**Hand-over note: switchgear room patrol, after the customer visit**

The customer maintains indoor switchgear rooms and builds its own field equipment. Technicians now walk the rounds. They want a wheeled indoor patrol robot that drives along the cabinets, lifts a camera head to each meter and presses a partial discharge sensor on the doors. They will build 60 a year. Price matters, but this is a middle-priced tool, not a cheap one. Their own people must be able to change a battery or a wheel drive with hand tools.

- Ready to travel: at most 1.8 m high, 0.7 m wide and 0.9 m long. It turns round on the spot in a 1.1 m aisle with cabinets on both sides.
- Mass: 80 kg.
- Colour and thermal pictures from 0.6 to 2.0 m above the floor.
- Discharge sensor: heights from 0.5 to 1.8 m, doors up to 250 mm from the side of the base and up to 5 degrees off square, contact force 5 to 20 N.
- Room for 2 kg of later instruments on the part that rises.
- 0.8 m/s between bays, and door ramps of 1 in 12. Floors in front of cabinets are level within 1 degree.
- Floors are painted concrete with dust and traces of oil. Cable trenches are sometimes left open; it must stop before one.
- 6 hours at an average of 150 W, from a 48 V supply.
- Their charging docks have two sprung contacts, one above the other, 86 and 121 mm above the floor, with 30 mm of travel.
- People work in the same rooms. Moving parts must not trap hands, and a stop must be in reach from either side.
- A touch display for someone standing. People lean on displays: allow 100 N downward anywhere on it.
- An all-round overview camera, and gas and sound sensing.

The designer's answer:

## What the aisle and the highest meter ask

The cameras must travel 1.4 m, from a body that may itself be only 1.8 m high. The robot must turn within 1.1 m, so its turning centre belongs near its middle. A raised head makes it top-heavy, so tipping, braking and trench edges matter as much as reach.

| Choice | Sized at the brief's limits | Result |
|---|---|---|
| One lift stage | Motor, bearings and sled take 292 mm of a stage. From a deck at 186 mm to 1.8 m leaves 1.32 m of travel | Too short |
| Swinging arm | 0.7 m long; it stands 0.7 m out when level | Blocks the aisle |
| **Two stages** | 1,242 mm each, travels of 750 and 950 mm | Chosen |
| Driven wheels at one end | Wheels 243 mm off centre give a turning circle of 1.27 m at best | Too wide |
| **Driven wheels in the middle, four castors** | Turning circle 0.97 m | Chosen |

## Keeping grip between four castors

With rigid wheels, the foot of a 1 in 12 ramp would leave them up to 274 × tan 2.4° = 11 mm in the air, without drive or brake. Each wheel therefore rides on a 140 mm arm that moves 13 mm up and 18 mm down. A spring presses with 18 mm × 25.2 N/mm = 454 N. At the wheel that is 454 × 65/140 = 211 N, and 250 N with the unsprung weight.

Braking unloads these arms. At a friction of 0.4, each wheel keeps 250 × 140/(140 + 0.4 × 72) = 207 N, so both pass 166 N. A stop at 1.5 m/s² needs 91 × 1.5 = 137 N.

## Two equal lift stages

Both stages use the same profile, 15 mm rails, 16 × 10 ball screw and servo with brake. That makes 120 sets a year of one kind. The rail seats are milled in one set-up, because an extrusion alone is not straight enough for rails. Two gussets brace the column on its foot.

The rising mast leaves an open bay. Three sheet guards close it, except for two 11.4 mm slots in which the sled's lugs run.

## Carrying the head through a narrow slot

The carriage runs inside the mast. A blade with a neck 6 mm thick and 52 mm high reaches out through an 8 mm gap behind brushes. If the tip of the drawn-in probe catches on the way up, the lift pushes with 350 − 111 = 239 N, 331 mm off centre. That is 79 N m, and 79,000/(0.31 × 52 × 6²) = 136 MPa of shear. Aluminium 6061-T6 yields in shear near 160.

Two cameras sit either side of a pan and tilt body. Self-locking 50:1 worms hold both axes without brakes.

## Laying the sensor flat on a door

A screw pushes the probe 280 mm out of a crosswise beam. Its head floats on a crowned collar against a spring of 0.84 N/mm, preloaded by 10.5 mm and with 6 mm of give, so it presses with 9 to 14 N. It swings 9 degrees. There is one probe only, so for the opposite row the robot turns round.

| Axis | Needs | Has |
|---|---|---|
| Wheel, each | Ramp 74 N × 0.08/2 = 3 N m; stop 5.5 | Motor 0.64 × 20 = 12.8 before losses; drive set to 6 rated, 15 peak; gearbox 30 |
| Mast | (16.2 + 11.3 + 2) × 9.81 = 289 N | 2π × 0.64/0.010 = 402 N before losses, 350 rated |
| Carriage | 13.3 × 9.81 = 130 N | 350 N |
| Pan, tilt | Friction and a small imbalance | 2 and 1.5 N m; 1.5 holds 3 kg 50 mm off the axis |
| Probe | 14 N on the door, plus friction in its guide | 15 N rated, 60 peak. Rated leaves 1 N for friction, which must be measured and the setting raised to suit; the motor gives 2π × 0.125/0.002 = 393 N before losses |

## Pieces for 60 robots a year

Injection moulds for covers over a metre tall make no sense at this number.

| Pieces | Material | Process, and what it asks |
|---|---|---|
| Chassis plate, bridges, girders, bulkheads | Aluminium 5052, 4 to 8 mm | Laser cut, bent, welded; the screwed deck closes the box |
| Tray, bows, mast covers, guards | Aluminium 5052 | Laser cut, bent where needed; one inside radius in each piece |
| Deck, gussets, crown plate | Aluminium 6061 | Laser cut, tapped |
| Lift profiles, probe beam, camera tubes | Aluminium 6063 | Extruded, sawn, machined |
| Sleds, feet, drive arms, head frame | Aluminium 6061 | Milled |
| Axles, pivot pins | Steel C45 | Turned |
| Large covers | ABS V0, 3 mm | Vacuum formed; draft, generous radii, trimmed edges |
| Lids, pods, cups, diffusers, skids | PA12 | Sintered; no tooling |
| Tyres | NBR | Cured on the hub; resists oil |

Motors, gearboxes, rails, screws, castors, scanners, cameras, sensors and battery are catalogue parts.

## Trenches, people and a leaning visitor

Two sensors see the floor 480 mm ahead of the front castors. From 1 m/s a stop takes 333 mm, plus 100 mm to react. This speed is allowed only screen first with the lift down. Head first and on ramps it does 0.3 m/s, and with the lift up 0.2. Skids catch the base if a front castor still drops.

Laser scanners at both ends, a rim bumper, two stop buttons and pressure pads under the lifted parts feed a safety relay. An inclinometer keeps the lift down beyond 2 degrees.

A 100 N load on the middle of the screen's lower edge bends its 2 mm bracket with 17 N m, which is 115 MPa of about 190. The crown plate behind it sees 31 N m on 240 mm³, or 130 MPa of about 270.

## Power and leads

The battery holds 48 × 24 = 1,152 Wh; the duty takes 900. It lies low on the screen side, opposite the head. Drag chains carry the leads to mast, carriage and probe, and a slip ring crosses the pan axis. The camera leads enter the tilt shaft on its axis, so tilting only twists them.

## Building and opening it

The order is chassis, castors and deck; drive units from the sides and their springs from above; column, tray and guards; mast with carriage; shelf, beam and head; harness and battery; covers last.

With the front cover off, the battery leaves over the front scanner with 9 mm to spare. A drive unit comes out with deck and tower in place, once the covers, its spring and its upper buffer are off.

## Check against the brief

| Target | Verdict |
|---|---|
| 1.8 × 0.7 × 0.9 m | Met: 1,600 × 617 × 809 mm, cameras facing away from the mast; up to 700 mm wide once the base grows |
| Turn in 1.1 m | Met with the cameras parked and the probe in: 0.97 m; with the cameras panned and tilted it can reach 1.11 m |
| 80 kg | **Missed**: 45.1 + 10.5 + 8.2 + 16.2 + 11.3 = 91 kg, estimated. Shedding 11 kg means a lighter, dearer lift and frame: will 91 kg do, plus what a wider base adds? |
| Cameras 0.6 to 2.0 m | Met: 0.52 to 2.22 m |
| Sensor height, reach, angle | Met: 0.40 to 2.10 m, 48 to 320 mm from the base, 9 degrees; with the base at its widest **missed**: 253 mm, less 1,800 × tan 1° = 31 on a sloping floor, is 222 of 250, so the probe's travel must grow by at least 28 mm |
| Contact 5 to 20 N | Met by calculation: 9 to 14 N |
| 2 kg extra | Lift force met: included in the mast's 289 of 350 N; fixing points still missing: the beam must get threaded ones, clear of the turning cameras |
| 0.8 m/s | Met screen first only: 1 m/s now, 0.8 with the gentler stop |
| 1 in 12 ramps | Climbing met by calculation: 11 mm of 13 up and 18 down; a full stop downhill, screen first, is **missed**: it asks 74 + 137 = 211 N of grip and finds at most 166. Downhill it must creep at 0.2 m/s and stop at 0.5 m/s²: 74 + 46 = 120 N, in 60 mm |
| Level within 1 degree | Met: lift allowed to 2 degrees |
| Stop before trenches | 433 of 480 mm now, 400 with the gentler stop; head first 60 of 100, then 75; to be tested |
| 6 h at 150 W | Met when new: 7.7 h; 6.1 h at 80% of capacity, when the battery must be replaced |
| Dock contacts | Heights met: 86 and 121 mm; the bumper stands 12 mm further out, which leaves 18 of the 30 mm of travel. The head reaches 105 mm past them, 126 once it is moved out, so the dock must be lower than 329 mm and stand out from its wall by more than 126 mm: do the customer's docks? |
| 100 N on the display | Metal parts hold at mid-width by calculation; corners and plastic housing to be tested |
| No trapped hands | **Missed** at the turning cameras and the middle guard, which must change as below; the rest to be tested |
| Stop in reach from either side | Met: one button on each side, 1.19 m up |
| Display, overview camera, gas and sound sensing | All fitted; the all-round view is met only with the lift down. The raised mast hides 2 × atan(119/139) = 81 degrees of it, so that side needs a second overview camera |
| Battery and drive changed by hand | To be tested |
| Price | Not costed; parts and hours must be added up before release |

Weak spots, all still open:

- With the lift up it would fall at about 8 degrees, so everything rests on the inclinometer. A shove could tip it too, so castors and base must become wider. From 566 mm now, the 0.7 m limit leaves 67 mm a side, which comes off the probe's 70 mm of spare reach and adds at most 91 × 9.81 × 0.067 = 60 N m, or 40 N at a height of 1.5 m. A push test with the lift up must show if it then stands.
- On dusty floors, braking has only a fifth in hand, and on oil perhaps nothing. It must drive at no more than 0.8 m/s and stop at 1 m/s²: 80 + 320 = 400 mm of the 480, on about half the friction. Tests on oil must show whether that is enough, on the level and downhill, where the stop needs 120 N instead of 91.
- The blade's neck yields at about 280 N on the tip of the drawn-in probe. Peak lift force (700 N), lowering onto something at the rated force (350 + 111 = 461 N) or lifting with the probe out would exceed that, so the drive must be limited and the lift must wait until the probe is in.
- Panned over the beam, the cameras tilt only 30 degrees down, and then clear it by less than 1 mm. Paint and tolerances can use that up, and a finger can be caught there, so the controller must stop them at 9 degrees down and 15 up, which leaves 25 mm.
- A turning camera's corner passes the mast at 10 mm, or at 4 mm when tilted, with 2/0.216 = 9 N. That can pinch a finger, so the head must stand 21 mm further out, for the 25 mm gap of ISO 13854; the turning circle then becomes 1.0 m.
- The middle guard is a long flat strip, 2 mm from the sled, and bends easily. A hand could push it in and reach the ball screw: it needs a deeper, folded section, and the stages may have to move apart for it.

The model that follows has none of these changes yet. All of them, the lift's limits and the fixings too, hold up its release, and so do the customer's answers on mass and docks.

design.py (build123d, millimetres) builds the pieces and their assembly, and ends with product, the parts list, where each made piece names the folder of its shop programs. Its other words: bodies: what moves as one, the first standing still; joins: how the copies of a body hold; joints: a tree, each at 0 in the pose drawn; stops: copies that meet at the end of a range; couples: gears, screws, belts and cables; rolls: how it runs on the floor; springs: their two ends; cables: drawn only; order: each copy with the way it comes from, and how far; show: about six seconds of the product at work; along: threaded on before the wire is fixed; bends: pressed aside as the other moves; yearly: how many are made in a year; spec: the ratings, loads, sizes and flows of such a product; drives: what moves each axis; tools: tool points with their payload. Part 1 of 7:

FILE: design.py
"""Patrol robot for switchgear rooms: a two-wheel base, a two-stage lift, a pan-tilt camera head and a discharge probe."""
import math
from functools import cache

from build123d import *


# The screen faces -Y; the lift and the head face +Y.
# ---- Covers
WALL, EDGE_R = 3, 9
SKIRT_Z, SEAM_Z, WING_Z, SHELL_TOP, CAP_TOP, COWL_TOP = 66, 431, 1398, 1410, 1425, 1446
CORNER_R, SIDE_Y, DRAFT = 100, -160, 1
FRONT_ROWS = [(SEAM_Z, 263, -347), (630, 258, -347), (830, 250, -342), (1030, 239, -331), (1230, 227, -313), (1430, 214, -290)]  # z, half width, front
BASE_HALF, BASE_FRONT = FRONT_ROWS[0][1:]
BASE_REAR, REAR_HALF, LID_Z = 335, 267.5, 208
SWOOP = (-320, 1167), (-119, WING_Z)  # y, z: the slanted top edge of the white shell
WING_EDGE = [(-18, WING_Z), (-128, 1205), (-152, 835), (-163, 520), (-161, SEAM_Z)]
SWEEP_EDGE = [(-161, SEAM_Z), (-142, 387), (-104, 337), (53, LID_Z - 3)]
NOTCH_HALF, NOTCH_Z = 145, 1166
FLOOR_Y, FLOOR_HALF, FLOOR_Z, KNEE_Z, FLOOR_LEAN, BEVEL = -333, 111, 474, 815, 4.3, 26
PLATE_HALF, PLATE_Z, PLATE_T, EYE_Z = 109, (483, 812), 2, 575
HOOK_DROP, HOOK_NECK, HOOK_T = 3.5, WALL + 0.3, 2  # the lower plate hangs in the shell by a ring on its camera
GRILLE_HALF, GRILLE_RUN, GRILLE_T = (110, 116), (11, 348), 7  # along the leaning floor, from the knee
GRILLE_HOLE, GRILLE_PITCH = 5, (28, 14)
GRILLE_SCREWS = [(x, s) for x in (-84, 84) for s in (42, 322)]
SLOT_Z, SLOT_HALF, STRIP_H, STRIP_END = (156, 228), (184, 216), 13, -212
SCAN_HALF, SCAN_Z, SCAN_R, LINER_T, LINER_BACK = 186, (170, 200), 5, 2, -276  # the open slit that the scanner looks through, black on black
LOOKOUT_AT, LOOKOUT_DIP, LOOKOUT_SPLAY = (150, -296, 214), 27, 18  # two laser sensors see the floor through it, 480 ahead of the castors and outside the tyres' track
LOOKOUT, LOOKOUT_HOLES = ((-6, 6), (-10, 22), (-22, 0)), [(y, -17) for y in (-6.7, 18.7)]  # about its lens
SKID_X, SKID_Y, SKID_Z, SKID_W, SKID_SCREW_Y, SKID_GRIP = 55, (-300, -166), 28, 14, (-280, -184), 7.5
HATCH_HALF, HATCH_TOP, HATCH_SCREW = 96, 131, (53, 124)
SEAM_SCREW, SKIRT_SCREW, SIDE_SCREW_Y, TAB_Z = (138, 419), 114, 124, 80
SHOULDER_ROWS = [(190, 255, 92), (430, 255, 92), (630, 250, 92), (830, 242, 93), (1030, 231, 94), (1230, 219, 94), (SHELL_TOP, 208, 92)]  # z, half width, rear
SHOULDER_R, WAIST_R, WAIST_IN, SHELL_IN, SHELL_EDGE_R = 68, 112, 13, 124, 25
SHELL_LAP = [(-185, 209), (-185, 800), (-150, 1230), (-45, SHELL_TOP)]  # under the white covers
BROW_AT, BROW_RISE = (121, 75, 975), (1.45, 0.4)
STOP_AT, STOP_FLOOR, KNOB_AT, KNOB_FLOOR = (-74, 1186), 208, (-88, 1069), 222  # y, z; x of the dimple's floor
BUTTON_HOLE, EYE_HOLE, LIDAR_HOLE = 22.3, 44, 88  # IEC 60947 22 mm control unit
SERVICE_AT, SERVICE_SIZE, SERVICE_FLOOR = (-91, 945), (48, 158), 225
SNIFFER_Y, SNIFFER_Z, SNIFFER_D, SNIFFER_THREAD = -102, (442, 495), 46, 40
SNIFFER_HOLE = SNIFFER_THREAD + 0.6
STUB_AT, STUB_TIP, STUB_D = (180, 1164), 121, 42  # the beam passes their tips at 25, the finger gap of ISO 13854
GLOW_LINE, GLOW_W, GLOW_END = [(145, 838), (145, 965), (203, 1052)], 13, 21  # the light ends where the cutter does
GRIP_EDGE = [(160, 744), (192, 746), (224, 796), (224, 834), (160, 804)]
ARCH_R, FENDER_Z, FENDER_R, FENDER_X = 104, 77, (116, 84), 282
RIM_LAND = 1  # the rims of fenders and grip cups end blunt
FENDER_FOOT = (97, 13)  # along the arch and in from the covers' face
POD_AT, POD_SIZE, POD_Y = (203, 173), (44, 72), (292, 338)
POD_PLAY = 0.25  # all round, for paint and glue; the pod's back bears on the end of its seat
CHARGE_HALF, CHARGE_TOP, CONTACT_Z, CONTACT_SIZE = 65, 139, (86, 121), (100, 20)
BUMPER_Z, BUMPER_OUT, BUMPER_END = (48, SKIRT_Z - 0.5), 18, 88
# ---- Screen, cowl and ball
SCREEN_AT, SCREEN_LEAN, GLASS = (0, -325, 1307), 16, (344, 196)
BEZEL_HALF, BEZEL_RUN, BEZEL_T, BEZEL_R, CREST = 197, (-132, 135), 22, 30, (78, 156)
BACK_DEPTH, VESA = 50, 75
COWL_HALF, COWL_R, COWL_REAR, TAIL_HALF, TAIL_REAR = (202, 188), 80, -62, 123, 19
BALL_Y, BALL_Z, BALL_R, NECK_R, NECK_TOP = -115, 1529, 71, 93, 1492
# ---- Base
WHEEL_R, TYRE_X, CAP_R, CAP_T, RIM_R = 80, (220, 265), 70, 9, 68
CHASSIS_Z, CHASSIS_T, CHASSIS_HALF, CHASSIS_Y, CHASSIS_R = 55, 5, 265, (-346, 334), 99
TOP = CHASSIS_Z + CHASSIS_T
CASTOR_AT, CASTOR_TRAIL, CASTOR_R, CASTOR_H, CASTOR_HOLES = (178, 243), 31, 31.5, 90, (56, 48)
BRIDGE_T, BRIDGE_HALF, BRIDGE_W = 4, 220, 96
DECK_Z, DECK_T = 178, 8
DECK_TOP = DECK_Z + DECK_T
FRAME_T, GIRDER_X, GIRDER_Y, GIRDER_NOSE, GIRDER_ARCH = 8, 160, (-140, 120), 270, (40, 146)  # girders and bulkheads box the deck to the chassis plate
ARM_X, ARM_T, PIVOT, PIVOT_R, SPRING_Y, ARM_TOP, TAIL_Z = 194, 16, (-140, 72), 17, -75, 123, (100, 112)  # trailing arms
ARM_RISE, ARM_DROOP = 5.5, 7.5  # 13 up and 18 down at the wheel: the foot of an 8 degree ramp takes 17
SERVO_PILOT, SERVO_CIRCLE, SERVO_SHAFT, SERVO_L, GEARBOX_L = 50, 70, 14, 108, 64  # 60 mm servo flange
BATTERY, BATTERY_Y, BATTERY_POSTS = (300, 128, 168), -130, [(x, -44) for x in (-90, -30, 40, 100)]
LIDAR_FRONT, LIDAR_REAR, LIDAR_R = (0, -268, 130), (0, 220, DECK_TOP), 42.5
# ---- Lift: both stages are built alike, with v measured from the profile's back and h from its foot
COLUMN_Y, STAGE_PITCH, MAST_Z, STAGE_H, FOOT_T, HEAD_T = -61, 86, 212, 1242, 12, 6
MAST_Y = COLUMN_Y + STAGE_PITCH
MAST_HALF, MAST_FACE, MAST_SLOT, MAST_SHEET = 119, 109, 13, 1.2
MAST_GAP, LIP_DEPTH = 4, 1.5  # behind the brushes the covers' lips leave 8, too narrow for a finger
STROKES, LEAD = (750, 950), 10
PROFILE_HALF, PROFILE_BACK, RAIL_X, SEAT_V, SCREW_V, SLED_V, SLED_T = 84, 3, 55, 44, 36, 68, 10
PORTS, WING_X, BRACKET_X, DOWEL_X = [(x, v) for x in (-70, 70) for v in (7, 37)], 80, 31.5, 17
SHOULDER_H, PAD_V, FOOT_V = 2, 2.5, 80  # the rails' shoulders and the brackets' pad are milled in one set-up
GUSSET_H, GUSSET_SCREWS, GUSSET_FEET = 232, range(40, 221, 45), (22, 70)
RAIL_H, RAIL_L, RAIL_PITCH, RAIL_W, RAIL_T, BLOCK_HOLES = 24, 1180, 60, 15, 12.5, 26  # 15 mm profile rail, low type
BLOCK_H, NUT_H, SLED_H = ((56, 396), (56, 205)), (240, 40), ((24, 422), (24, 228))  # for each stage
FIXED_H, FIXED_T, MOTOR_H, MOTOR_PLATE_T = 1034, 24, 1106, 10
WAY_V, WAY_H, WAY_SIZE, GROMMET_D = 22, (276, 1199), (18, 46), 14  # cable ways through the rail seat pass an M12 plug beside the leads that lie in them
SWITCH_X, SWITCH_H, SWITCH_HOLES, SWITCH_T = 22, ((239, 1000), (45, 1000)), (-6, 6), 10
COVER_H, LUG_X, LUG_W, LUG_H = (60, 690, 1180), 37, 9, ((100, 144), (330, 374))  # the mast stands on four lugs of its sled
MAST_SCREWS, MAST_DOWELS = [(s * LUG_X, h) for s in (-1, 1) for h in (96, 314, 338)], [(LUG_X, h) for h in (110, 326)]
DOWEL_SLOT = (6, 4.06)  # the upper dowel stands in a slot, which only clocks the mast
ENTRY_X, ENTRY_H = (22.5, 42.5), (258, 295)  # the window for cables in the mast's back
GUARD_Y, GUARD_T, GUARD_END, GUARD_TOP, GUARD_PLAY, STRIP_T, STANDOFF_X = COLUMN_Y + FOOT_V, 1.2, 71, 1272, 1.2, 1.5, 117  # fixed guards line the bay that the mast leaves; their slots are too narrow for a finger
EDGE_T, PAD_T, PAD_WAY = 20, 10, (198, 351)  # pressure-sensitive pads under mast, shelf and beam, and the y and z of the beam pads' leads
# Drag chains: bend radius, height, width, and where the moving and the fixed end begin, from the bend's centre at rest
COLUMN_CHAIN, MAST_CHAIN, PROBE_CHAIN, CHAIN_END = (48, 23, 36, 93, 387), (25, 9, 21, 13, 495), (18, 8, 14, 3, 148), 16
COLUMN_CHAIN_AT, MAST_CHAIN_AT, PROBE_CHAIN_AT = (98, 335), (102, 115), (-192, 164)  # x, z; x, h; x, y
# ---- Equipment tray
BAR_Z, BAR_T, BAR_HALF, BAR_SCREW = (440, 730, 1262), 6, 205, 194
TRAY_T, TRAY_HALF, TRAY_Z, TRAY_DEPTH = 1.5, 160, (400, 1280), 96
TRAY_Y = COLUMN_Y - BAR_T - TRAY_T
BOW_T, BOW_W, BOW_LEG, BOW_HOLES, BOW_Z = 4, 16, 225, (200, 216), (SEAM_SCREW[1], 520, 800)
HARNESS_X, HARNESS_Y, BEND = 142, -180, 3.2  # bends in cable diameters
HARNESS_RISE, HARNESS_FOOT = 436, 462  # the base's leads rise beside the battery's way, and turn in over the lowest bow
BUMPER_LEAD, EAR, EAR_T = (-85, 25), 10, 2  # x and distance from the rim; the mounting ears of boxed units
# ---- Head
SHELF_Z, SHELF_HALF, SHELF_Y, BLADE_T = (339, 359), 70, (112, 400), 20
BLADE_KEY, BLADE_PLAY = (3, 3), 0.15  # the blade is let into carriage and shelf
BLADE_FOOT, BLADE_FLANGE, NECK_T, NECK_L = SHELF_Z[1] - BLADE_KEY[1], (23, 5), 6, 11  # a flange inside the mast, and a thin neck through its slot
BEAM_HALF, BEAM_Y, BEAM_TOP, BEAM_WALL, BEAM_CAP = 286, (146, 260), 431, 2, 6
PROBE_Y, PROBE_Z, PROBE_D, PROBE_TIP, PROBE_STROKE, PROBE_SCREW_Y = 187, 395, 66, 331, 280, 218
PAN_Y, PAN_FOOT, PAN_FOOT_TOP, CASE_Y = 335, 52, 452, (236, 386)
TILT_Z, BODY_Z, BODY_R, CHEEK_X, CHEEK_T = 520, 460, 60, 56, 14
CAMERA_X, CAMERA_SIZE, CAMERA_Y, CAMERA_WALL, LID_T = 133, 100, (277, 427), 3, 5
SHIELD_Y, SHIELD_RIM_Z, SHIELD_GAP, SHIELD_T = (277, 445), 546, 10, 1.2
WORM_GAP, WORM_RATIO, STEPPER_FACE, STEPPER_HOLES, STEPPER_AXIS = 33, 50, 28.5, 26, 19  # NEMA 14, module 1 worm
HOME_D, HOME_PITCH, HOME_L = 5, 0.5, 25  # a home sensor for each axis of the head
PAN_STOP_R, TILT_STOP_R, TILT_STOP, STOP_GROOVE = 34, 31, 91, (6, 4)  # stop pins meet 3 degrees past each range

X, Y, Z = Vector(1, 0, 0), Vector(0, 1, 0), Vector(0, 0, 1)
CUT, KEEP = Mode.SUBTRACT, Mode.INTERSECT
UP = (Align.CENTER, Align.CENTER, Align.MIN)
SIDES = (1, -1)
LEAD_IN, TIGHT, SNUG = 0.5, 0.02, 0.01  # TIGHT: an N7 seat; SNUG: a k5 journal
DOWEL_TIGHT, DOWEL_SLIP, DOWEL_CORE = 3.98, 4.02, 3.7  # reamed for ISO 2338 pins of 4
PITCH = {3: 0.5, 4: 0.7, 5: 0.8, 6: 1, 8: 1.25}
CLEAR = {3: 3.4, 4: 4.5, 5: 5.5, 6: 6.6, 8: 9}
COUNTERBORE = {3: 6.5, 4: 8, 5: 10, 6: 11, 8: 15}
CLINCH = {3: (4.2, 6.3, 1.5), 4: (5.4, 7.9, 2)}  # self-clinching nuts: hole, body and height
SCREEN = Plane(origin=SCREEN_AT, x_dir=X, z_dir=-Y.rotate(Axis.X, -SCREEN_LEAN))
GRILLE = Plane(origin=(0, FLOOR_Y, KNEE_Z), x_dir=X, z_dir=-Y.rotate(Axis.X, -FLOOR_LEAN))


def tan(degrees):
    return math.tan(math.radians(degrees))


def grid(a, b):
    """The four corners of a hole pattern a by b."""
    return [(i * a / 2, j * b / 2) for i in SIDES for j in SIDES]


def ring(circle, count, start=45):
    return [(circle / 2 * math.cos(t), circle / 2 * math.sin(t)) for t in (math.radians(start + k * 360 / count) for k in range(count))]


def level(places, z):
    return [(*p, z) for p in places]


# ---- Features, each added to the part that is being built
def block(x, y, z, mode=Mode.ADD):
    with Locations((min(x), min(y), min(z))):
        Box(abs(x[1] - x[0]), abs(y[1] - y[0]), abs(z[1] - z[0]), align=Align.MIN, mode=mode)


def boss(places, way, d, length, mode=Mode.ADD):
    with Locations(*[Plane(origin=at, z_dir=way) for at in places]):
        Cylinder(d / 2, length, align=UP, mode=mode)


def drill(places, way, d, depth):
    boss(places, way, d, depth, CUT)


def bore(places, way, d, depth):
    """A seat with its lead-in."""
    drill(places, way, d, depth)
    with Locations(*[Plane(origin=at, z_dir=way) for at in places]):
        Cone(d / 2 + LEAD_IN, d / 2, LEAD_IN, align=UP, mode=CUT)


def tap(places, way, m, depth):
    """A blind thread, with its core hole three pitches deeper."""
    drill(places, way, m - PITCH[m], depth + 3 * PITCH[m])
    drill(places, way, m, depth)


def ream(places, way, d, depth):
    """A blind hole for a dowel, with its core hole just past the reamer."""
    drill(places, way, DOWEL_CORE, depth + 0.55)
    drill(places, way, d, depth)


def counterbore(places, way, m, sink, depth):
    drill(places, way, CLEAR[m], depth)
    drill(places, way, COUNTERBORE[m], sink)


def countersink(places, way, m, depth):
    drill(places, way, CLEAR[m], depth)
    with Locations(*[Plane(origin=at, z_dir=way) for at in places]):
        Cone(1.12 * m, m / 2, 0.62 * m, align=UP, mode=CUT)


def figure(plane, corners):
    """A closed outline through (u, v) or (u, v, corner radius)."""
    with BuildSketch(plane) as sketch:
        points = [c[:2] for c in corners]
        turn = sum(a[0] * b[1] - b[0] * a[1] for a, b in zip(points, points[1:] + points[:1]))
        Polygon(*(points if turn > 0 else points[::-1]), align=None)
        for u, v, r in (c for c in corners if len(c) == 3):
            fillet(sketch.vertices().sort_by_distance((u, v, 0))[0], r)
    return sketch.sketch


def mirrored(half):
    """An outline from its +u half."""
    return half + [(-c[0], *c[1:]) for c in half[::-1]]


def panel(plane, u, v, r):
    with BuildSketch(plane) as sketch:
        with Locations((sum(u) / 2, sum(v) / 2)):
            RectangleRounded(abs(u[1] - u[0]), abs(v[1] - v[0]), r)
    return sketch.sketch


def turned(profile, start=0, arc=360):
    """A (radius, z) profile revolved about Z."""
    revolve(figure(Plane.XZ.rotated((0, 0, start)), profile), Axis.Z, arc)


def at_y(y):
    """The plane of (x, z) at y; its normal is -Y."""
    return Plane.XZ.offset(-y)


def other_hand(part):
    with BuildPart() as twin:
        add(part)
        mirror(about=Plane.YZ, mode=Mode.REPLACE)
    return twin.part


# ---- Skins: each body is given a wall inside the outer face, so that a cover is one less the other
def front_plan(z, half, front, inset, back=70):
    lean = lambda y: half - inset + (y - SIDE_Y) * tan(DRAFT)
    return figure(Plane.XY.offset(z), mirrored([(lean(front + inset), front + inset, CORNER_R - inset), (lean(back + inset), back + inset)]))


@cache
def tower_skin(inset=0):
    with BuildPart() as skin:
        loft([front_plan(*row, inset) for row in FRONT_ROWS])
    return skin.part


@cache
def recess(inset):
    """The bevelled field that the lower plate and the grille lie in."""
    grow, deep = inset * tan(BEVEL / 2), 24
    flare = deep / tan(BEVEL)
    with BuildPart() as field:
        loft([panel(at_y(FLOOR_Y + inset - d), (-FLOOR_HALF - g, FLOOR_HALF + g), (FLOOR_Z - g, 900 + g), 20 + g) for d, g in ((0, grow), (deep, grow + flare))], ruled=True)
        block((-200, 200), (-400, -300), (KNEE_Z, 1000), CUT)
        rows = [(KNEE_Z, FLOOR_HALF + grow, FLOOR_Y + inset), (1215, FLOOR_HALF + 8 + grow, FLOOR_Y + inset + (1215 - KNEE_Z) * tan(FLOOR_LEAN))]
        ConvexPolyhedron([(s * (half + g), y - d, z) for z, half, y in rows for d, g in ((0, 0), (deep, flare)) for s in SIDES])
    return field.part


@cache
def tower_form(inset):
    with BuildPart() as form:
        add(tower_skin(inset))
        add(recess(inset), mode=CUT)
        rim = [e for e in form.edges(Select.NEW).filter_by(GeomType.BSPLINE) if e.center().Z < 1200]
        fillet(rim, EDGE_R - inset)
    return form.part


@cache
def base_form(inset, low=SKIRT_Z - 30, high=SEAM_Z + 30):
    with BuildPart() as form:
        extrude(front_plan(low, BASE_HALF, BASE_FRONT, inset), high - low)
    return form.part


@cache
def rear_form(inset):
    """The low tail of the base: drafted walls under a chamfered roof."""
    low, back, slant = SKIRT_Z - 26, -40 - inset, inset * math.sqrt(2)
    spread, skirt = LID_Z - low - slant, 26 * tan(DRAFT) - inset
    with BuildPart() as roof:
        extrude(figure(Plane.XY.offset(low), mirrored([(268 + spread, -240), (236 + spread, 302 + spread, 75 + spread)])), LID_Z - inset - low, taper=45)
    with BuildPart() as form:
        extrude(figure(Plane.XY.offset(low), mirrored([(REAR_HALF + skirt, back), (REAR_HALF + skirt, BASE_REAR + skirt, CORNER_R + skirt)])), LID_Z, taper=DRAFT)
        add(roof.part, mode=KEEP)
        behind = lambda e: e.center().Y > back + 10
        fillet(form.faces().sort_by(Axis.Z)[-1].edges().filter_by(behind), EDGE_R - inset)
        eaves = [e for f in form.faces() if abs(f.normal_at().Z) < 0.1 for e in f.edges() if e.bounding_box().min.Z > LID_Z - 40]
        fillet(ShapeList(eaves).filter_by(behind), EDGE_R - inset)
    return form.part


def rear_plan(z, half, rear, r, inset):
    lean = lambda x: rear - inset + (150 - x) * tan(3)
    return figure(Plane.XY.offset(z), [(100 - inset, -200 - inset), (half - inset, -200 - inset), (half - inset, lean(half - inset), r - inset), (100 - inset, lean(100 - inset))])


@cache
def waist(inset):
    with BuildPart() as skin:
        loft([rear_plan(z, half + 2, rear - WAIST_IN - (z - 190) / 200, WAIST_R, inset) for z, half, rear in SHOULDER_ROWS])
    return skin.part


@cache
def shoulder(inset):
    with BuildPart() as skin:
        loft([rear_plan(*row, SHOULDER_R, inset) for row in SHOULDER_ROWS])
        split(bisect_by=Plane(origin=(90, 0, SHELL_TOP - inset), z_dir=(tan(1.5 * DRAFT), 0, 1)), keep=Keep.BOTTOM)
        rim = skin.faces().sort_by(Axis.Z)[-1].edges()
        fillet([e for e in rim if e.center().X > 110 and e.center().Y > -190], SHELL_EDGE_R - inset)
    return skin.part


@cache
def shell_form(inset):
    """A dark shell: full at the shoulder, scooped below the brow, with dimples for the buttons."""
    brow = Plane(origin=BROW_AT, z_dir=(-BROW_RISE[0], -BROW_RISE[1], 1)).offset(inset)
    with BuildPart() as scoop:
        block((90, 300), (-120, 150), (180, 1300))
        split(bisect_by=brow, keep=Keep.BOTTOM)
        add(waist(inset), mode=CUT)
    with BuildPart() as form:
        add(shoulder(inset))
        add(scoop.part, mode=CUT)
        ledge = form.faces().filter_by(brow).face()
        fillet([e for e in ledge.edges() if e.center().X > 105 and e.center().Y > 15 and waist(inset).distance_to(e.center()) > 2], 6 - inset)
        for (y, z), floor, r in ((STOP_AT, STOP_FLOOR, 28), (KNOB_AT, KNOB_FLOOR, 22)):
            with Locations(Plane(origin=(floor - inset, y, z), z_dir=X)):
                Cone(r + 0.4 * inset, r + 0.4 * inset + 20, 24, align=UP, mode=CUT)
        fillet(form.edges().filter_by(GeomType.BSPLINE).filter_by(lambda e: e.is_closed), 6 - inset)
    return form.part


def shell_x(z):
    """Where the side of a dark shell stands at the height z."""
    return max(p.X for p, _ in shoulder(0).find_intersection_points(Axis((0, -60, z), X)))


def shell_normal(s, z):
    return Vector(s * 20, 0, shell_x(z - 10) - shell_x(z + 10)).normalized()


# ---- Outlines that the covers are trimmed to
def wing_outline():
    (y0, z0), tip = SWOOP
    a, knee, b, c, foot = WING_EDGE
    lead = (tip[1] - z0) / (tip[0] - y0)
    return figure(Plane.YZ, [(-380, SEAM_Z), (-380, z0 + (-380 - y0) * lead), tip, a, (*knee, 140), (*b, 3000), (*c, 1000), foot])


def sweep_outline():
    a, b, c, tail = SWEEP_EDGE
    with BuildSketch(Plane.YZ) as side:
        with BuildLine():
            ThreePointArc(a, b, c)
            Polyline(c, tail, (-0.5, tail[1]), (-0.5, SKIRT_Z), (-380, SKIRT_Z), (-380, SEAM_Z), a)
        make_face()
        fillet(side.vertices().sort_by_distance((-0.5, tail[1], 0))[0], 5.5)
        with Locations((0, FENDER_Z)):
            Circle(ARCH_R, mode=CUT)
    return side.sketch


def slot_outline():
    return figure(at_y(-280), mirrored([(SLOT_HALF[1] + 8, SLOT_Z[0], 5.5), (SLOT_HALF[0], SLOT_Z[1], 12)]))


def slit_outline(x, play=0):
    return panel(Plane.YZ.offset(x), (-340, STRIP_END - play), (SLOT_Z[0] + play, SLOT_Z[0] + STRIP_H - play), 5.5 - play)


def hatch_outline(y, play=0, low=SKIRT_Z - 20):
    return figure(at_y(y), mirrored([(HATCH_HALF - play, low), (HATCH_HALF - play, HATCH_TOP - play, 10 - play)]))


def glow_outline(y, width=GLOW_W):
    with BuildSketch(at_y(y)) as band:
        with BuildLine() as line:
            FilletPolyline(*GLOW_LINE, radius=90)
        SlotArc(line.wire(), width)
    return band.sketch


def grip_outline(y, grow=0):
    with BuildSketch(at_y(y)) as mouth:
        add(figure(Plane.XY, [(*c, 8) for c in GRIP_EDGE]))
        if grow:
            offset(amount=grow)
    return mouth.sketch


def service_outline(x, grow=0):
    (y, z), (w, h) = SERVICE_AT, SERVICE_SIZE
    return panel(Plane.YZ.offset(x), (y - w / 2 - grow, y + w / 2 + grow), (z - h / 2 - grow, z + h / 2 + grow), 6 + grow)


def pod_outline(x, y, grow=0):
    with BuildSketch(at_y(y)) as mouth:
        with Locations((x, POD_AT[1])):
            SlotOverall(POD_SIZE[1] + 2 * grow, POD_SIZE[0] + 2 * grow, rotation=90)
    return mouth.sketch


def speaker_outline():
    return panel(at_y(FLOOR_Y + 30), (-68, 68), (KNEE_Z + 56, KNEE_Z + 262), 12)


def notch_outline():
    return panel(at_y(-270), (-NOTCH_HALF, NOTCH_HALF), (NOTCH_Z, WING_Z + 30), 10)


def mast_outline():
    return panel(Plane.XY.offset(LID_Z - 10), (-SHELL_IN - 1, SHELL_IN + 1), (-30, MAST_FACE + 2), 6)


def charge_outline():
    return panel(at_y(BASE_REAR + 5), (-CHARGE_HALF - 1, CHARGE_HALF + 1), (40, CHARGE_TOP + 1), 6)


def on(plane, u, v, w=0):
    return plane.from_local_coords((u, v, w))


def side_point(s, y, inset=0):
    """A point on the drafted side of the front base cover, at the height of its screws."""
    return Vector(s * (BASE_HALF - inset + (y - SIDE_Y) * tan(DRAFT)), y, TAB_Z)


TAB_LEAN = (TAB_Z - SKIRT_Z) * tan(DRAFT)
FRONT_SCREWS = [(Vector(s * SKIRT_SCREW, BASE_FRONT, TAB_Z), Y) for s in SIDES] + [(side_point(s, -SIDE_SCREW_Y), Vector(-s, tan(DRAFT), 0).normalized()) for s in SIDES]
REAR_SCREWS = [(Vector(s * SKIRT_SCREW, BASE_REAR - TAB_LEAN, TAB_Z), Vector(0, -1, -tan(DRAFT)).normalized()) for s in SIDES] + [(Vector(s * (REAR_HALF - TAB_LEAN), SIDE_SCREW_Y, TAB_Z), Vector(-s, 0, -tan(DRAFT)).normalized()) for s in SIDES]
SEAM_SCREWS = [(s * SEAM_SCREW[0], BASE_FRONT, SEAM_SCREW[1]) for s in SIDES]
BOW_SCREW_X, TOP_BOW_RUN = GRILLE_SCREWS[-1]
FLOOR_SCREWS = [(s * BOW_SCREW_X, FLOOR_Y, z) for z in BOW_Z[1:3] for s in SIDES]
PLATE_SCREW = Vector(0, FLOOR_Y, BOW_Z[2])
FENDERS = [Plane(origin=(s * side_point(1, 0).X, 0, FENDER_Z), x_dir=(tan(DRAFT), s, 0), z_dir=(s, -tan(DRAFT), 0)) for s in SIDES]
FENDER_FEET = [(s * FENDER_FOOT[0], TOP - FENDER_Z, -FENDER_FOOT[1]) for s in SIDES]
FENDER_SCREWS = [tuple(on(plane, *foot))[:2] for plane in FENDERS for foot in FENDER_FEET]


# ---- Formed covers
def make_tower_shell():
    with BuildPart() as shell:
        add(tower_form(0))
        add(tower_form(WALL), mode=CUT)
        extrude(wing_outline(), 300, both=True, mode=KEEP)
        extrude(notch_outline(), 100, mode=CUT)
        extrude(speaker_outline(), 40, mode=CUT)
        drill([(0, FLOOR_Y - 1, EYE_Z + HOOK_DROP)], Y, EYE_HOLE, 6)
        drill([PLATE_SCREW], Y, CLEAR[3], WALL)
        countersink(FLOOR_SCREWS, Y, 3, WALL)
        drill([on(GRILLE, *p, 2) for p in GRILLE_SCREWS], -GRILLE.z_dir, CLEAR[3], WALL + 4)
    return shell.part


def make_front_cover():
    with BuildPart() as cover:
        add(base_form(0))
        add(base_form(WALL), mode=CUT)
        extrude(sweep_outline(), 300, both=True, mode=KEEP)
        block((-300, 300), (-400, 0), (SEAM_Z - 0.6, SEAM_Z + 1), CUT)
        extrude(slot_outline(), 80, mode=CUT)
        for s in SIDES:
            extrude(slit_outline(s * 205), 70, dir=(s, 0, 0), mode=CUT)
        extrude(hatch_outline(BASE_FRONT + 10), 20, mode=CUT)
        drill(SEAM_SCREWS, Y, CLEAR[4], WALL)
        for at, way in FRONT_SCREWS:
            drill([at - way], way, CLEAR[4], WALL + 2)
    return cover.part


def make_rear_cover():
    with BuildPart() as cover:
        add(rear_form(0))
        add(rear_form(WALL), mode=CUT)
        block((-300, 300), (0.5, 400), (SKIRT_Z, 300), KEEP)
        drill([(-300, 0, FENDER_Z)], X, 2 * ARCH_R, 600)
        extrude(mast_outline(), 20, mode=CUT)
        drill([(*LIDAR_REAR[:2], LID_Z - 10)], Z, LIDAR_HOLE, 20)
        extrude(charge_outline(), 20, mode=CUT)
        for s in SIDES:
            extrude(pod_outline(s * POD_AT[0], POD_Y[1]), POD_Y[1] - POD_Y[0], mode=CUT)
        for at, way in REAR_SCREWS:
            drill([at - way], way, CLEAR[4], WALL + 2)
    return cover.part


def lap_outline():
    return figure(Plane.YZ, [*SHELL_LAP, (SHELL_LAP[-1][0] + 7, SHELL_TOP + 12), (150, SHELL_TOP + 12), (150, SHELL_LAP[0][1])])


@cache
def dark_shell():
    with BuildPart() as shell:
        add(shell_form(0))
        add(shell_form(WALL), mode=CUT)
        extrude(lap_outline().moved(Location((SHELL_IN, 0, 0))), 200, mode=KEEP)
        drill([(190, *STOP_AT), (190, *KNOB_AT)], X, BUTTON_HOLE, 60)
        drill([(230, SNIFFER_Y, z) for z in SNIFFER_Z], X, SNIFFER_HOLE, 40)
        drill([(STUB_AT[0], 60, STUB_AT[1])], Y, STUB_D, 50)
        extrude(glow_outline(100), 100 - GLOW_END, mode=CUT)
        extrude(grip_outline(100), 95, mode=CUT)
    return shell.part


def make_service_shell():
    with BuildPart() as shell:
        add(dark_shell())
        extrude(service_outline(220), 40, mode=CUT)
    return shell.part


def make_plain_shell():
    return other_hand(dark_shell())


# ---- Printed trim
def make_fender():
    """About the wheel's axis, which is Z here; +Y is up."""
    (foot, lip), rise = FENDER_R, FENDER_X - side_point(1, 0).X
    with BuildPart() as fender:
        turned([(foot, 0), (foot, RIM_LAND), (foot - 3, 4, 10), (lip + 5, rise, 8), (lip, rise), (lip, rise - 7), (lip + 4, rise - 7), (ARCH_R - 8, 4.5), (ARCH_R + 1, 4.5), (ARCH_R + 1, 0)])
        block((-150, 150), (-150, SKIRT_Z - FENDER_Z), (-1, 30), CUT)
        for u, v, w in FENDER_FEET:  # they reach through the wheel arch and stand on the chassis plate
            block((u - 6, u + 6), (SKIRT_Z - FENDER_Z, 3), (w - 7, 8.5))
            block((u - 6, u + 6), (v, 3), (w - 7, w + 7))
        drill(FENDER_FEET, Y, 5, 9.5)
    return fender.part


def make_wing_cap():
    edge = side_point(1, -40).X - BASE_HALF + 216
    with BuildPart() as tab:
        block((edge - 6, edge), (COWL_REAR + 4, -32), (WING_Z - 14, WING_Z + 2))
        block((COWL_HALF[1] + 4, edge + 5), (SWOOP[1][0] + 3, COWL_REAR + 6), (WING_Z - 5, WING_Z - 2))  # closes the gap beside the cowl
        add(tower_skin(WALL + 0.1), mode=KEEP)
    with BuildPart() as cap:
        extrude(figure(at_y(WING_EDGE[0][0]), [(edge, WING_Z + 0.1), (edge - 1, CAP_TOP, 24), (SHELL_IN, CAP_TOP), (SHELL_IN, SHELL_TOP + 0.5), (edge - 6, SHELL_TOP + 0.5, 11), (edge - 6, WING_Z + 0.1)]), WING_EDGE[0][0] - COWL_REAR - 1)
        add(tab.part)
    return cap.part


def make_left_wing_cap():
    return other_hand(make_wing_cap())


@cache
def make_grip_cup():
    with BuildPart() as hollow:
        extrude(grip_outline(100), 100)
        add(waist(26), mode=CUT)
    with BuildPart() as cup:
        extrude(grip_outline(100, 4), 104)
        add(waist(WALL + 0.1), mode=KEEP)
        add(waist(29), mode=CUT)
        add(hollow.part, mode=CUT)
        rim, _, back = cup.faces().filter_by(GeomType.BSPLINE).sort_by(SortBy.AREA)
        fillet(rim.inner_wires()[0].edges() + back.edges().sort_by(Axis.Y)[1:], RIM_LAND)
    return cup.part


def make_left_grip_cup():
    return other_hand(make_grip_cup())


GLOW_LEAD, STRIP_LEAD = (GLOW_LINE[0][0], 74, 842), (259, -220, SLOT_Z[0] + STRIP_H / 2)  # where the LED strips are fed
GLOW_SKIN, LED_W, LED_T = 1.2, 10, 1.8  # the strips shine out through a skin of natural PA12


@cache
def make_shell_diffuser():
    with BuildPart() as hollow:
        extrude(glow_outline(100, LED_W + 0.2), 100)
        add(waist(GLOW_SKIN - 0.5), mode=KEEP)
    with BuildPart() as flange:
        extrude(glow_outline(100, GLOW_W + 8), 100)
        add(waist(WALL + 0.1), mode=KEEP)
    with BuildPart() as diffuser:
        extrude(glow_outline(100, GLOW_W - 0.4), 99.5 - GLOW_END)
        add(waist(-0.5), mode=KEEP)
        add(flange.part)
        add(waist(WALL + 3), mode=CUT)
        add(hollow.part, mode=CUT)
    return diffuser.part


def make_left_shell_diffuser():
    return other_hand(make_shell_diffuser())


@cache
def make_base_diffuser():
    with BuildPart() as window:
        add(base_form(WALL - 0.1))
        block((0, 300), (-302, 100), (0, 500), CUT)
    with BuildPart() as hollow:
        extrude(slit_outline(SLOT_HALF[1] + 12, (STRIP_H - LED_W) / 2 - 0.1), 60)
        add(base_form(GLOW_SKIN - 0.3), mode=KEEP)
    with BuildPart() as flange:
        block((225, 270), (-300, STRIP_END + 5), (SLOT_Z[0] - 4, SLOT_Z[0] + STRIP_H + 4))
        add(base_form(WALL + 0.05), mode=KEEP)
        add(base_form(WALL + 3), mode=CUT)
    with BuildPart() as diffuser:
        extrude(slit_outline(SLOT_HALF[1] + 2, 0.3), 68)
        add(base_form(-0.3), mode=KEEP)
        add(base_form(WALL + 2), mode=CUT)
        add(window.part, mode=CUT)
        add(flange.part)
        add(hollow.part, mode=CUT)
    return diffuser.part


def make_left_base_diffuser():
    return other_hand(make_base_diffuser())


SOCKETS = [("Network socket", 1000, 16), ("USB socket", 968, 16), ("Release button", 940, 12), ("Charge socket", 899, 28)]  # name, z, thread


def make_service_cup():
    with BuildPart() as cup:
        extrude(service_outline(SERVICE_FLOOR - WALL, 5), 40)
        add(shoulder(WALL + 0.1), mode=KEEP)
        extrude(service_outline(SERVICE_FLOOR), 40, mode=CUT)
        for _, z, d in SOCKETS:
            drill([(SERVICE_FLOOR, SERVICE_AT[0], z)], -X, d + 0.4, WALL)
    return cup.part


def make_sonar_pod():
    with BuildPart() as pod:
        extrude(pod_outline(0, POD_Y[1], -POD_PLAY), POD_Y[1] - POD_Y[0])
        fillet(pod.faces().sort_by(Axis.Y)[-1].edges(), 2)
        extrude(pod_outline(0, POD_Y[1], -6), 26, mode=CUT)
        drill([(0, POD_Y[0], POD_AT[1])], Y, 14, 30)
    return pod.part


def grille_holes():
    step, rise = GRILLE_PITCH
    rows = [(GRILLE_SCREWS[0][1] + k * rise, k % 2) for k in range(22)]
    holes = [((i - 3 + odd / 2) * step, s) for s, odd in rows for i in range(7 - odd)]
    return [h for h in holes if h not in GRILLE_SCREWS]


def make_grille():
    with BuildPart() as grille:
        extrude(figure(Plane.XY, mirrored([(GRILLE_HALF[0], GRILLE_RUN[0], 24), (GRILLE_HALF[1], GRILLE_RUN[1])])), GRILLE_T)
        fillet([e for e in grille.faces().sort_by(Axis.Z)[-1].edges() if e.center().Y < GRILLE_RUN[1] - 1], 5)
        extrude(panel(Plane.XY, (-100, 100), (GRILLE_RUN[0] + 14, GRILLE_RUN[1] - 5), 12), GRILLE_T - 2.5, mode=CUT)
        boss([(*p, 0) for p in GRILLE_SCREWS], Z, 14, GRILLE_T)
        counterbore([(*p, GRILLE_T) for p in GRILLE_SCREWS], -Z, 3, 3.5, GRILLE_T)
        drill([(*p, 0) for p in grille_holes()], Z, GRILLE_HOLE, GRILLE_T)
    return grille.part


def make_lower_plate():
    with BuildPart() as plate:
        extrude(figure(Plane.XY, mirrored([(PLATE_HALF - 1, PLATE_Z[0], 22), (PLATE_HALF, PLATE_Z[1], 3)])), PLATE_T)
        drill([(0, EYE_Z, 0)], Z, 32.2, PLATE_T)
        drill([(0, PLATE_SCREW.Z, 0)], Z, CLEAR[3], PLATE_T)
    return plate.part


def make_eye_hook():
    with BuildPart() as hook:
        lip, neck = EYE_HOLE / 2 - 0.3, EYE_HOLE / 2 - HOOK_DROP - 0.5
        turned([(16.2, 0), (neck, 0), (neck, HOOK_NECK), (lip, HOOK_NECK + 0.4), (lip, HOOK_NECK + HOOK_T), (16.2, HOOK_NECK + HOOK_T)])
    return hook.part


def make_hatch():
    with BuildPart() as hatch:
        extrude(at_y(0).to_local_coords(hatch_outline(0, 0.6, SKIRT_Z)), WALL)
        drill([(s * HATCH_SCREW[0], HATCH_SCREW[1], 0) for s in SIDES], Z, CLEAR[4], WALL)
    return hatch.part


WINDOW_T, WINDOW_Z, WINDOW_END = 2, (SLOT_Z[0] - 10, SLOT_Z[1] + 10), 50  # its ends turn 50 degrees round the corners


def window_flat():
    """Half the straight front of the lidar window, and the outer radius of its corners."""
    r = CORNER_R - WALL
    return side_point(1, BASE_FRONT + WALL, WALL).X - r * tan(45 - DRAFT / 2), r


def scan_outline(y, grow=0):
    return panel(at_y(y), (-SCAN_HALF - grow, SCAN_HALF + grow), (SCAN_Z[0] - grow, SCAN_Z[1] + grow), SCAN_R + grow)


def make_lidar_window():
    """A dark surround: nothing stands in the scanner's beam."""
    half, r = window_flat()
    turn = math.radians(WINDOW_END)
    with BuildPart() as window:
        with BuildSketch():
            for s in SIDES:
                with Locations((s * half, r)):
                    Circle(r)
            with Locations((0, r)):
                Rectangle(2 * half, 2 * r)
                SlotCenterToCenter(2 * half, 2 * (r - WINDOW_T), mode=CUT)
            add(figure(Plane.XY, mirrored([(half + 2 * r * math.sin(turn), r - 2 * r * math.cos(turn)), (half, r)])), mode=KEEP)
        extrude(amount=WINDOW_Z[1] - WINDOW_Z[0])
        extrude(scan_outline(r).moved(Location((0, 0, -WINDOW_Z[0]))), r + 1, mode=CUT)
    return window.part


LOOKOUTS = [Plane(origin=(s * LOOKOUT_AT[0], *LOOKOUT_AT[1:]), x_dir=X.rotate(Axis.Z, s * LOOKOUT_SPLAY), z_dir=-Y.rotate(Axis.X, LOOKOUT_DIP).rotate(Axis.Z, s * LOOKOUT_SPLAY)) for s in SIDES]


def make_slot_liner():
    """Shuts the scanner's slit off from the inside of the base, and carries the look-ahead sensors."""
    (side, _), (low, high), (back, _) = LOOKOUT
    with BuildPart() as flange:
        block((-SCAN_HALF - LINER_T, SCAN_HALF + LINER_T), (BASE_FRONT, LINER_BACK), (SCAN_Z[0] - 8, SCAN_Z[1] + 8))
        add(base_form(WALL + WINDOW_T + LINER_T), mode=CUT)
    with BuildPart() as fins:
        for s, lens in zip(SIDES, LOOKOUTS):
            with Locations(lens):
                with Locations((-s * (side - 4.5), low - 16, back)):
                    Box(9, high - low + 18, 14, align=(Align.CENTER, Align.MIN, Align.MIN))
            drill([on(lens, -s * side, *p) for p in LOOKOUT_HOLES], lens.x_dir * s, 2.3, 9)
        block((-300, 300), (-400, 0), (0, SCAN_Z[1]), CUT)
    with BuildPart() as liner:
        extrude(scan_outline(LINER_BACK + LINER_T, LINER_T), 80)
        add(flange.part)
        add(base_form(WALL + WINDOW_T + 0.05), mode=KEEP)
        add(fins.part)
        extrude(scan_outline(LINER_BACK), 80, mode=CUT)
        for lens in LOOKOUTS:
            drill([lens.origin], lens.z_dir, 12, 46)
        drill([LIDAR_FRONT], Z, 2 * LIDAR_R - 2, 100)
    return liner.part


# ---- Screen, cowl and ball
BEZEL_SCREWS = [(x, s) for x in (-150, 0, 150) for s in (BEZEL_RUN[0] + 15, BEZEL_RUN[1] - 17) if (x, s) != (0, BEZEL_RUN[1] - 17)]
FACE_CAMERA_RUN, BEZEL_BEVEL, BEZEL_LIP = 127, 7, 2.5


def bezel_outline(w, inset=0):
    (low, high), (crest, peak) = BEZEL_RUN, CREST
    half = BEZEL_HALF - inset
    return figure(Plane.XY.offset(w), mirrored([(half, low + inset, BEZEL_R - inset), (half, high - inset, BEZEL_R + 8 - inset), (crest + 22 - 0.4 * inset, high - inset, 12 + inset), (crest - 0.4 * inset, peak - inset, 16 - inset)]))


def make_bezel():
    w, h = GLASS
    with BuildPart() as bezel:
        extrude(bezel_outline(-BEZEL_T), BEZEL_T)
        chamfer(bezel.faces().sort_by(Axis.Z)[-1].edges(), BEZEL_BEVEL)
        extrude(panel(Plane.XY.offset(-BEZEL_T), (-w / 2, w / 2), (-h / 2, h / 2), 5.5), BEZEL_T, mode=CUT)
        extrude(panel(Plane.XY.offset(-BEZEL_T), (-w / 2 - 10, w / 2 + 10), (-h / 2 - 10, h / 2 + 10), 6), BEZEL_T - BEZEL_LIP, mode=CUT)
        extrude(panel(Plane.XY.offset(-BEZEL_T), (-39, 39), (FACE_CAMERA_RUN - 8.5, FACE_CAMERA_RUN + 8.5), 6), BEZEL_T, mode=CUT)
        drill([(*p, -BEZEL_T) for p in BEZEL_SCREWS], Z, 2.8, 13)
    return bezel.part


def make_screen_back():
    depth = BACK_DEPTH - BEZEL_T
    half, (low, high) = BEZEL_HALF - 9, BEZEL_RUN
    rim = lambda w, d: panel(Plane.XY.offset(w), (-half + d, half - d), (low + 4 + d / 3, high - 4 - d / 3), 30)
    with BuildPart() as back:
        loft([rim(-BEZEL_T, 0), rim(-BACK_DEPTH, 18)], ruled=True)
        extrude(panel(Plane.XY.offset(-BEZEL_T), (-60, 60), (100, CREST[1] - 6), 10), -16)
        loft([rim(-BEZEL_T, 6), rim(-BACK_DEPTH + WALL, 22)], ruled=True, mode=CUT)
        extrude(panel(Plane.XY.offset(-BEZEL_T), (-46, 46), (100, CREST[1] - 12), 6), -13, mode=CUT)
        boss([(*p, -BEZEL_T) for p in BEZEL_SCREWS], -Z, 14, depth)
        drill([(*p, -BEZEL_T) for p in BEZEL_SCREWS], -Z, 3.9, depth)
        drill([(*p, -BEZEL_T - 5) for p in BEZEL_SCREWS], -Z, 9, depth)
        boss([(*p, -BACK_DEPTH) for p in grid(VESA, VESA)], Z, 12, 12)  # VESA 75
        drill([(*p, -BACK_DEPTH) for p in grid(VESA, VESA)], Z, 5, 12)
        drill([(0, 0, -BACK_DEPTH)], Z, 30, WALL)
    return back.part


CROWN_Z = DECK_TOP + STAGE_H  # top of the fixed column
CROWN_SCREWS = [(100, -195), (60, -5)]
NECK_SCREWS = ring(110, 4)
SCREEN_HOLES = [(p, CLEAR[4]) for p in grid(VESA, VESA)] + [((0, 0), 25)]
LOUVRE_Z, LOUVRE_W, LOUVRE_SAW, LOUVRE_SINK, LOUVRE_START, LOUVRE_END = range(1247, 1368, 12), 4.6, 80, 8, 28, 24  # degrees round the corner: from the front, and short of the white shell
BRACKET_T, COWL_FOOT, COWL_LOW, COWL_DROP, BALL_WAY, PAINT = 2, 1160, 1186, 2, 30, 0.02
COWL_SPACERS = (COWL_TOP - WALL - CROWN_Z - BRACKET_T, COWL_TOP - WALL - CROWN_Z)  # on the screen's bracket and on the crown plate
LEDGE = Plane(origin=(0, SWOOP[0][0], SWOOP[0][1] - COWL_DROP), x_dir=X, z_dir=(0, SWOOP[0][1] - SWOOP[1][1], SWOOP[1][0] - SWOOP[0][0]))
LEDGE_RUN, LEDGE_LAP = (28, 45, 70, 110, 160, 298), 4  # up the slope, and inside the cowl's wall


def swoop_y(z):
    (y0, z0), (y1, z1) = SWOOP
    return y0 + (z - z0) * (y1 - y0) / (z1 - z0)


def cowl_corner(z, inset=0):
    """Where the cowl's side and its front stand at the height z."""
    face = on(SCREEN, 0, 0, -BACK_DEPTH - PAINT - inset)
    return COWL_HALF[0] + (COWL_HALF[1] - COWL_HALF[0]) * (z - COWL_FOOT) / (COWL_TOP - COWL_FOOT) - inset, face.Y + (z - face.Z) * tan(SCREEN_LEAN)


@cache
def cowl_core(inset):
    """As it is formed, with its tail longer than it is trimmed."""
    def plan(z):
        (half, front), lean = cowl_corner(z, inset), (WING_Z - z) * tan(DRAFT) - inset
        rear, tail = COWL_REAR + lean, TAIL_HALF + lean
        return figure(Plane.XY.offset(z), mirrored([(half, front, COWL_R - inset), (half, rear, 12 - inset), (tail, rear, 2 + inset), (tail, TAIL_REAR + 30 + lean, 12 - inset)]))

    with BuildPart() as core:
        loft([plan(z) for z in (COWL_FOOT, COWL_TOP - inset)], ruled=True)
        fillet(core.faces().sort_by(Axis.Z)[-1].edges(), 8 - inset)
    return core.part


def cowl_outline():
    """The cowl is trimmed just under the white shell's top edge; the screen hides its low front edge."""
    (y, z) = SWOOP[1]
    return figure(Plane.YZ, [(-340, COWL_LOW), (swoop_y(COWL_LOW + COWL_DROP), COWL_LOW), (y, z - COWL_DROP, 11), (TAIL_REAR + 20, z - COWL_DROP), (TAIL_REAR + 20, COWL_TOP + 10), (-340, COWL_TOP + 10)])


def louvre_arc(s, z):
    """Three points on the way of the slitting saw's middle, round the cowl's corner to the white shell."""
    half, front = cowl_corner(z)
    end = math.degrees(math.acos(1 - (swoop_y(z) - front) / COWL_R)) - LOUVRE_END
    return [Vector(s * (half - COWL_R), front + COWL_R, z) - Y.rotate(Axis.Z, s * a) * (COWL_R + LOUVRE_SAW / 2 - LOUVRE_SINK) for a in (LOUVRE_START, (LOUVRE_START + end) / 2, end)]


def make_cowl():
    with BuildPart() as cowl:
        add(cowl_core(0))
        add(cowl_core(WALL), mode=CUT)
        extrude(cowl_outline(), 260, both=True, mode=KEEP)
        block((-260, 260), (-340, TAIL_REAR), (COWL_FOOT, COWL_TOP + 1), KEEP)
        for s in SIDES:
            for z in LOUVRE_Z:
                with BuildSketch(Plane.XY.offset(z)):  # its ends run out as the saw does
                    with BuildLine() as way:
                        ThreePointArc(*[(p.X, p.Y) for p in louvre_arc(s, z)])
                    SlotArc(way.wire(), LOUVRE_SAW)
                extrude(amount=LOUVRE_W, dir=Z, mode=CUT)
        drill([(s * x, y, COWL_TOP) for s in SIDES for x, y in CROWN_SCREWS], -Z, CLEAR[5], WALL)
        drill([(x, BALL_Y + y, COWL_TOP) for x, y in NECK_SCREWS], -Z, 4.5, WALL)
        drill([(0, BALL_Y, COWL_TOP)], -Z, BALL_WAY, WALL)
        for p, d in SCREEN_HOLES:
            drill([on(SCREEN, *p, 1 - BACK_DEPTH)], -SCREEN.z_dir, d, WALL + 2)
    return cowl.part


def make_cowl_ledge():
    """Bonded under the cowl's slanted edge, it closes the gap to the white shell; turned over, it serves the other side."""
    def edge(body):
        return [(round(max(p.X for p, _ in body.find_intersection_points(Axis(on(LEDGE, 0, v), X))), 1), v) for v in LEDGE_RUN]

    outer, inner = edge(tower_skin(WALL + 1.5)), edge(cowl_core(WALL))
    with BuildPart() as ledge:
        with BuildSketch():
            with BuildLine():
                for side in (outer, [(x - LEDGE_LAP, v) for x, v in inner]):
                    ThreePointArc(*side[:3])
                    ThreePointArc(*side[2:5])
                    Line(*side[4:])
                for k in (0, -1):
                    Line(outer[k], (inner[k][0] - LEDGE_LAP, inner[k][1]))
            make_face()
        extrude(amount=WALL, dir=Z)
    return ledge.part


BALL_SCREWS = ring(70, 3, 90)

def make_neck():
    high = NECK_TOP - COWL_TOP
    with BuildPart() as neck:
        turned([(NECK_R, 0), (NECK_R, high - 7, 3), (NECK_R - 22, high), (15, high), (15, high - 4), (NECK_R - 23, high - 4), (NECK_R - WALL, high - 10), (NECK_R - WALL, 0)])
        boss([(*p, 0) for p in NECK_SCREWS], Z, 11, high - 2)
        drill([(*p, 0) for p in NECK_SCREWS], Z, 3.3, 14)
        drill([(*p, high) for p in BALL_SCREWS], -Z, CLEAR[4], 4)
    return neck.part


# ---- Bent sheet: a path of straight legs with bends of one inner radius
def bent(plane, corners, t, r):
    """The section of a sheet t thick that lies to the left of a path of corners."""
    points = [Vector(*c) for c in corners]
    ways = [(b - a).normalized() for a, b in zip(points, points[1:])]
    lefts = [Z.cross(w) for w in ways]
    near, far = [tuple(points[0])[:2]], [tuple(points[0] + lefts[0] * t)[:2]]
    for p, a, b in zip(points[1:], lefts, lefts[1:]):
        inward = a.cross(b).Z > 0
        near.append((p.X, p.Y, r + t * inward))
        far.append((*tuple(p + (a + b) * (t / (1 + a.dot(b))))[:2], r + t * (not inward)))
    return figure(plane, near + [tuple(points[-1])[:2], tuple(points[-1] + lefts[-1] * t)[:2]] + far[::-1])


def hat(half, high, foot):
    return [(-half - foot, 0), (-half, 0), (-half, high), (half, high), (half, 0), (half + foot, 0)]


# ---- Chassis
ARM_MID = ARM_X + ARM_T / 2
FORK_HALF, FORK_LUG, FORK_Y = 34, 11, (-36, 26)  # about the pivot
FORK_HOLES = [(s * (FORK_HALF - FORK_LUG / 2), y) for s in SIDES for y in (FORK_Y[0] + 7, FORK_Y[1] - 7)]
FORK_SCREWS = [(s * ARM_MID + x, PIVOT[0] + y) for s in SIDES for x, y in FORK_HOLES]
DROOP_Y, CHARGE_SCREWS = 69, [(s * 45, 310) for s in SIDES]
WHEEL_DRIVES, WHEEL_DRIVE = [(s * 64, 112) for s in SIDES], (90, 110, 36)  # they come out downward
WHEEL_DRIVE_SCREWS = [(x + s * (WHEEL_DRIVE[0] + EAR) / 2, y) for x, y in WHEEL_DRIVES for s in SIDES]
DROP_SENSORS = [(s * x, y) for x, y in ((200, -320), (146, 316), (246, 192)) for s in SIDES]  # ahead of the castors either way, and in the tyres' track
SKID_SCREWS = [(s * SKID_X, y) for s in SIDES for y in SKID_SCREW_Y]
STAND_Y, STAND_HALF, STAND_SCREW = -262, 45, 60
STRAP_Y, STRAP_SCREW, FUSE_X, FUSE = -110, 170, -60, (70, 30, 34)
FOOT_X, FOOT_ROWS = (-110, -94, 94, 110), (8, FOOT_V - 8)
BULKHEAD_Y = (COLUMN_Y + FOOT_ROWS[0], 46)
GIRDER_SCREWS = (-134, -68, -28, 28, 108)
DECK_SCREWS = [(s * GIRDER_X, y) for s in SIDES for y in GIRDER_SCREWS] + [(x, BULKHEAD_Y[1]) for x in FOOT_X]
LIDAR_SCREWS = grid(44, 28)
SPRING_WELL, SPRING_CAP_HOLE, SPRING_CAP_T = 32, 24, 6  # the springs go in from above, through the deck
SPRING_CAP_SCREWS = [(s * ARM_MID, SPRING_Y + e * SPRING_CAP_HOLE) for s in SIDES for e in SIDES]
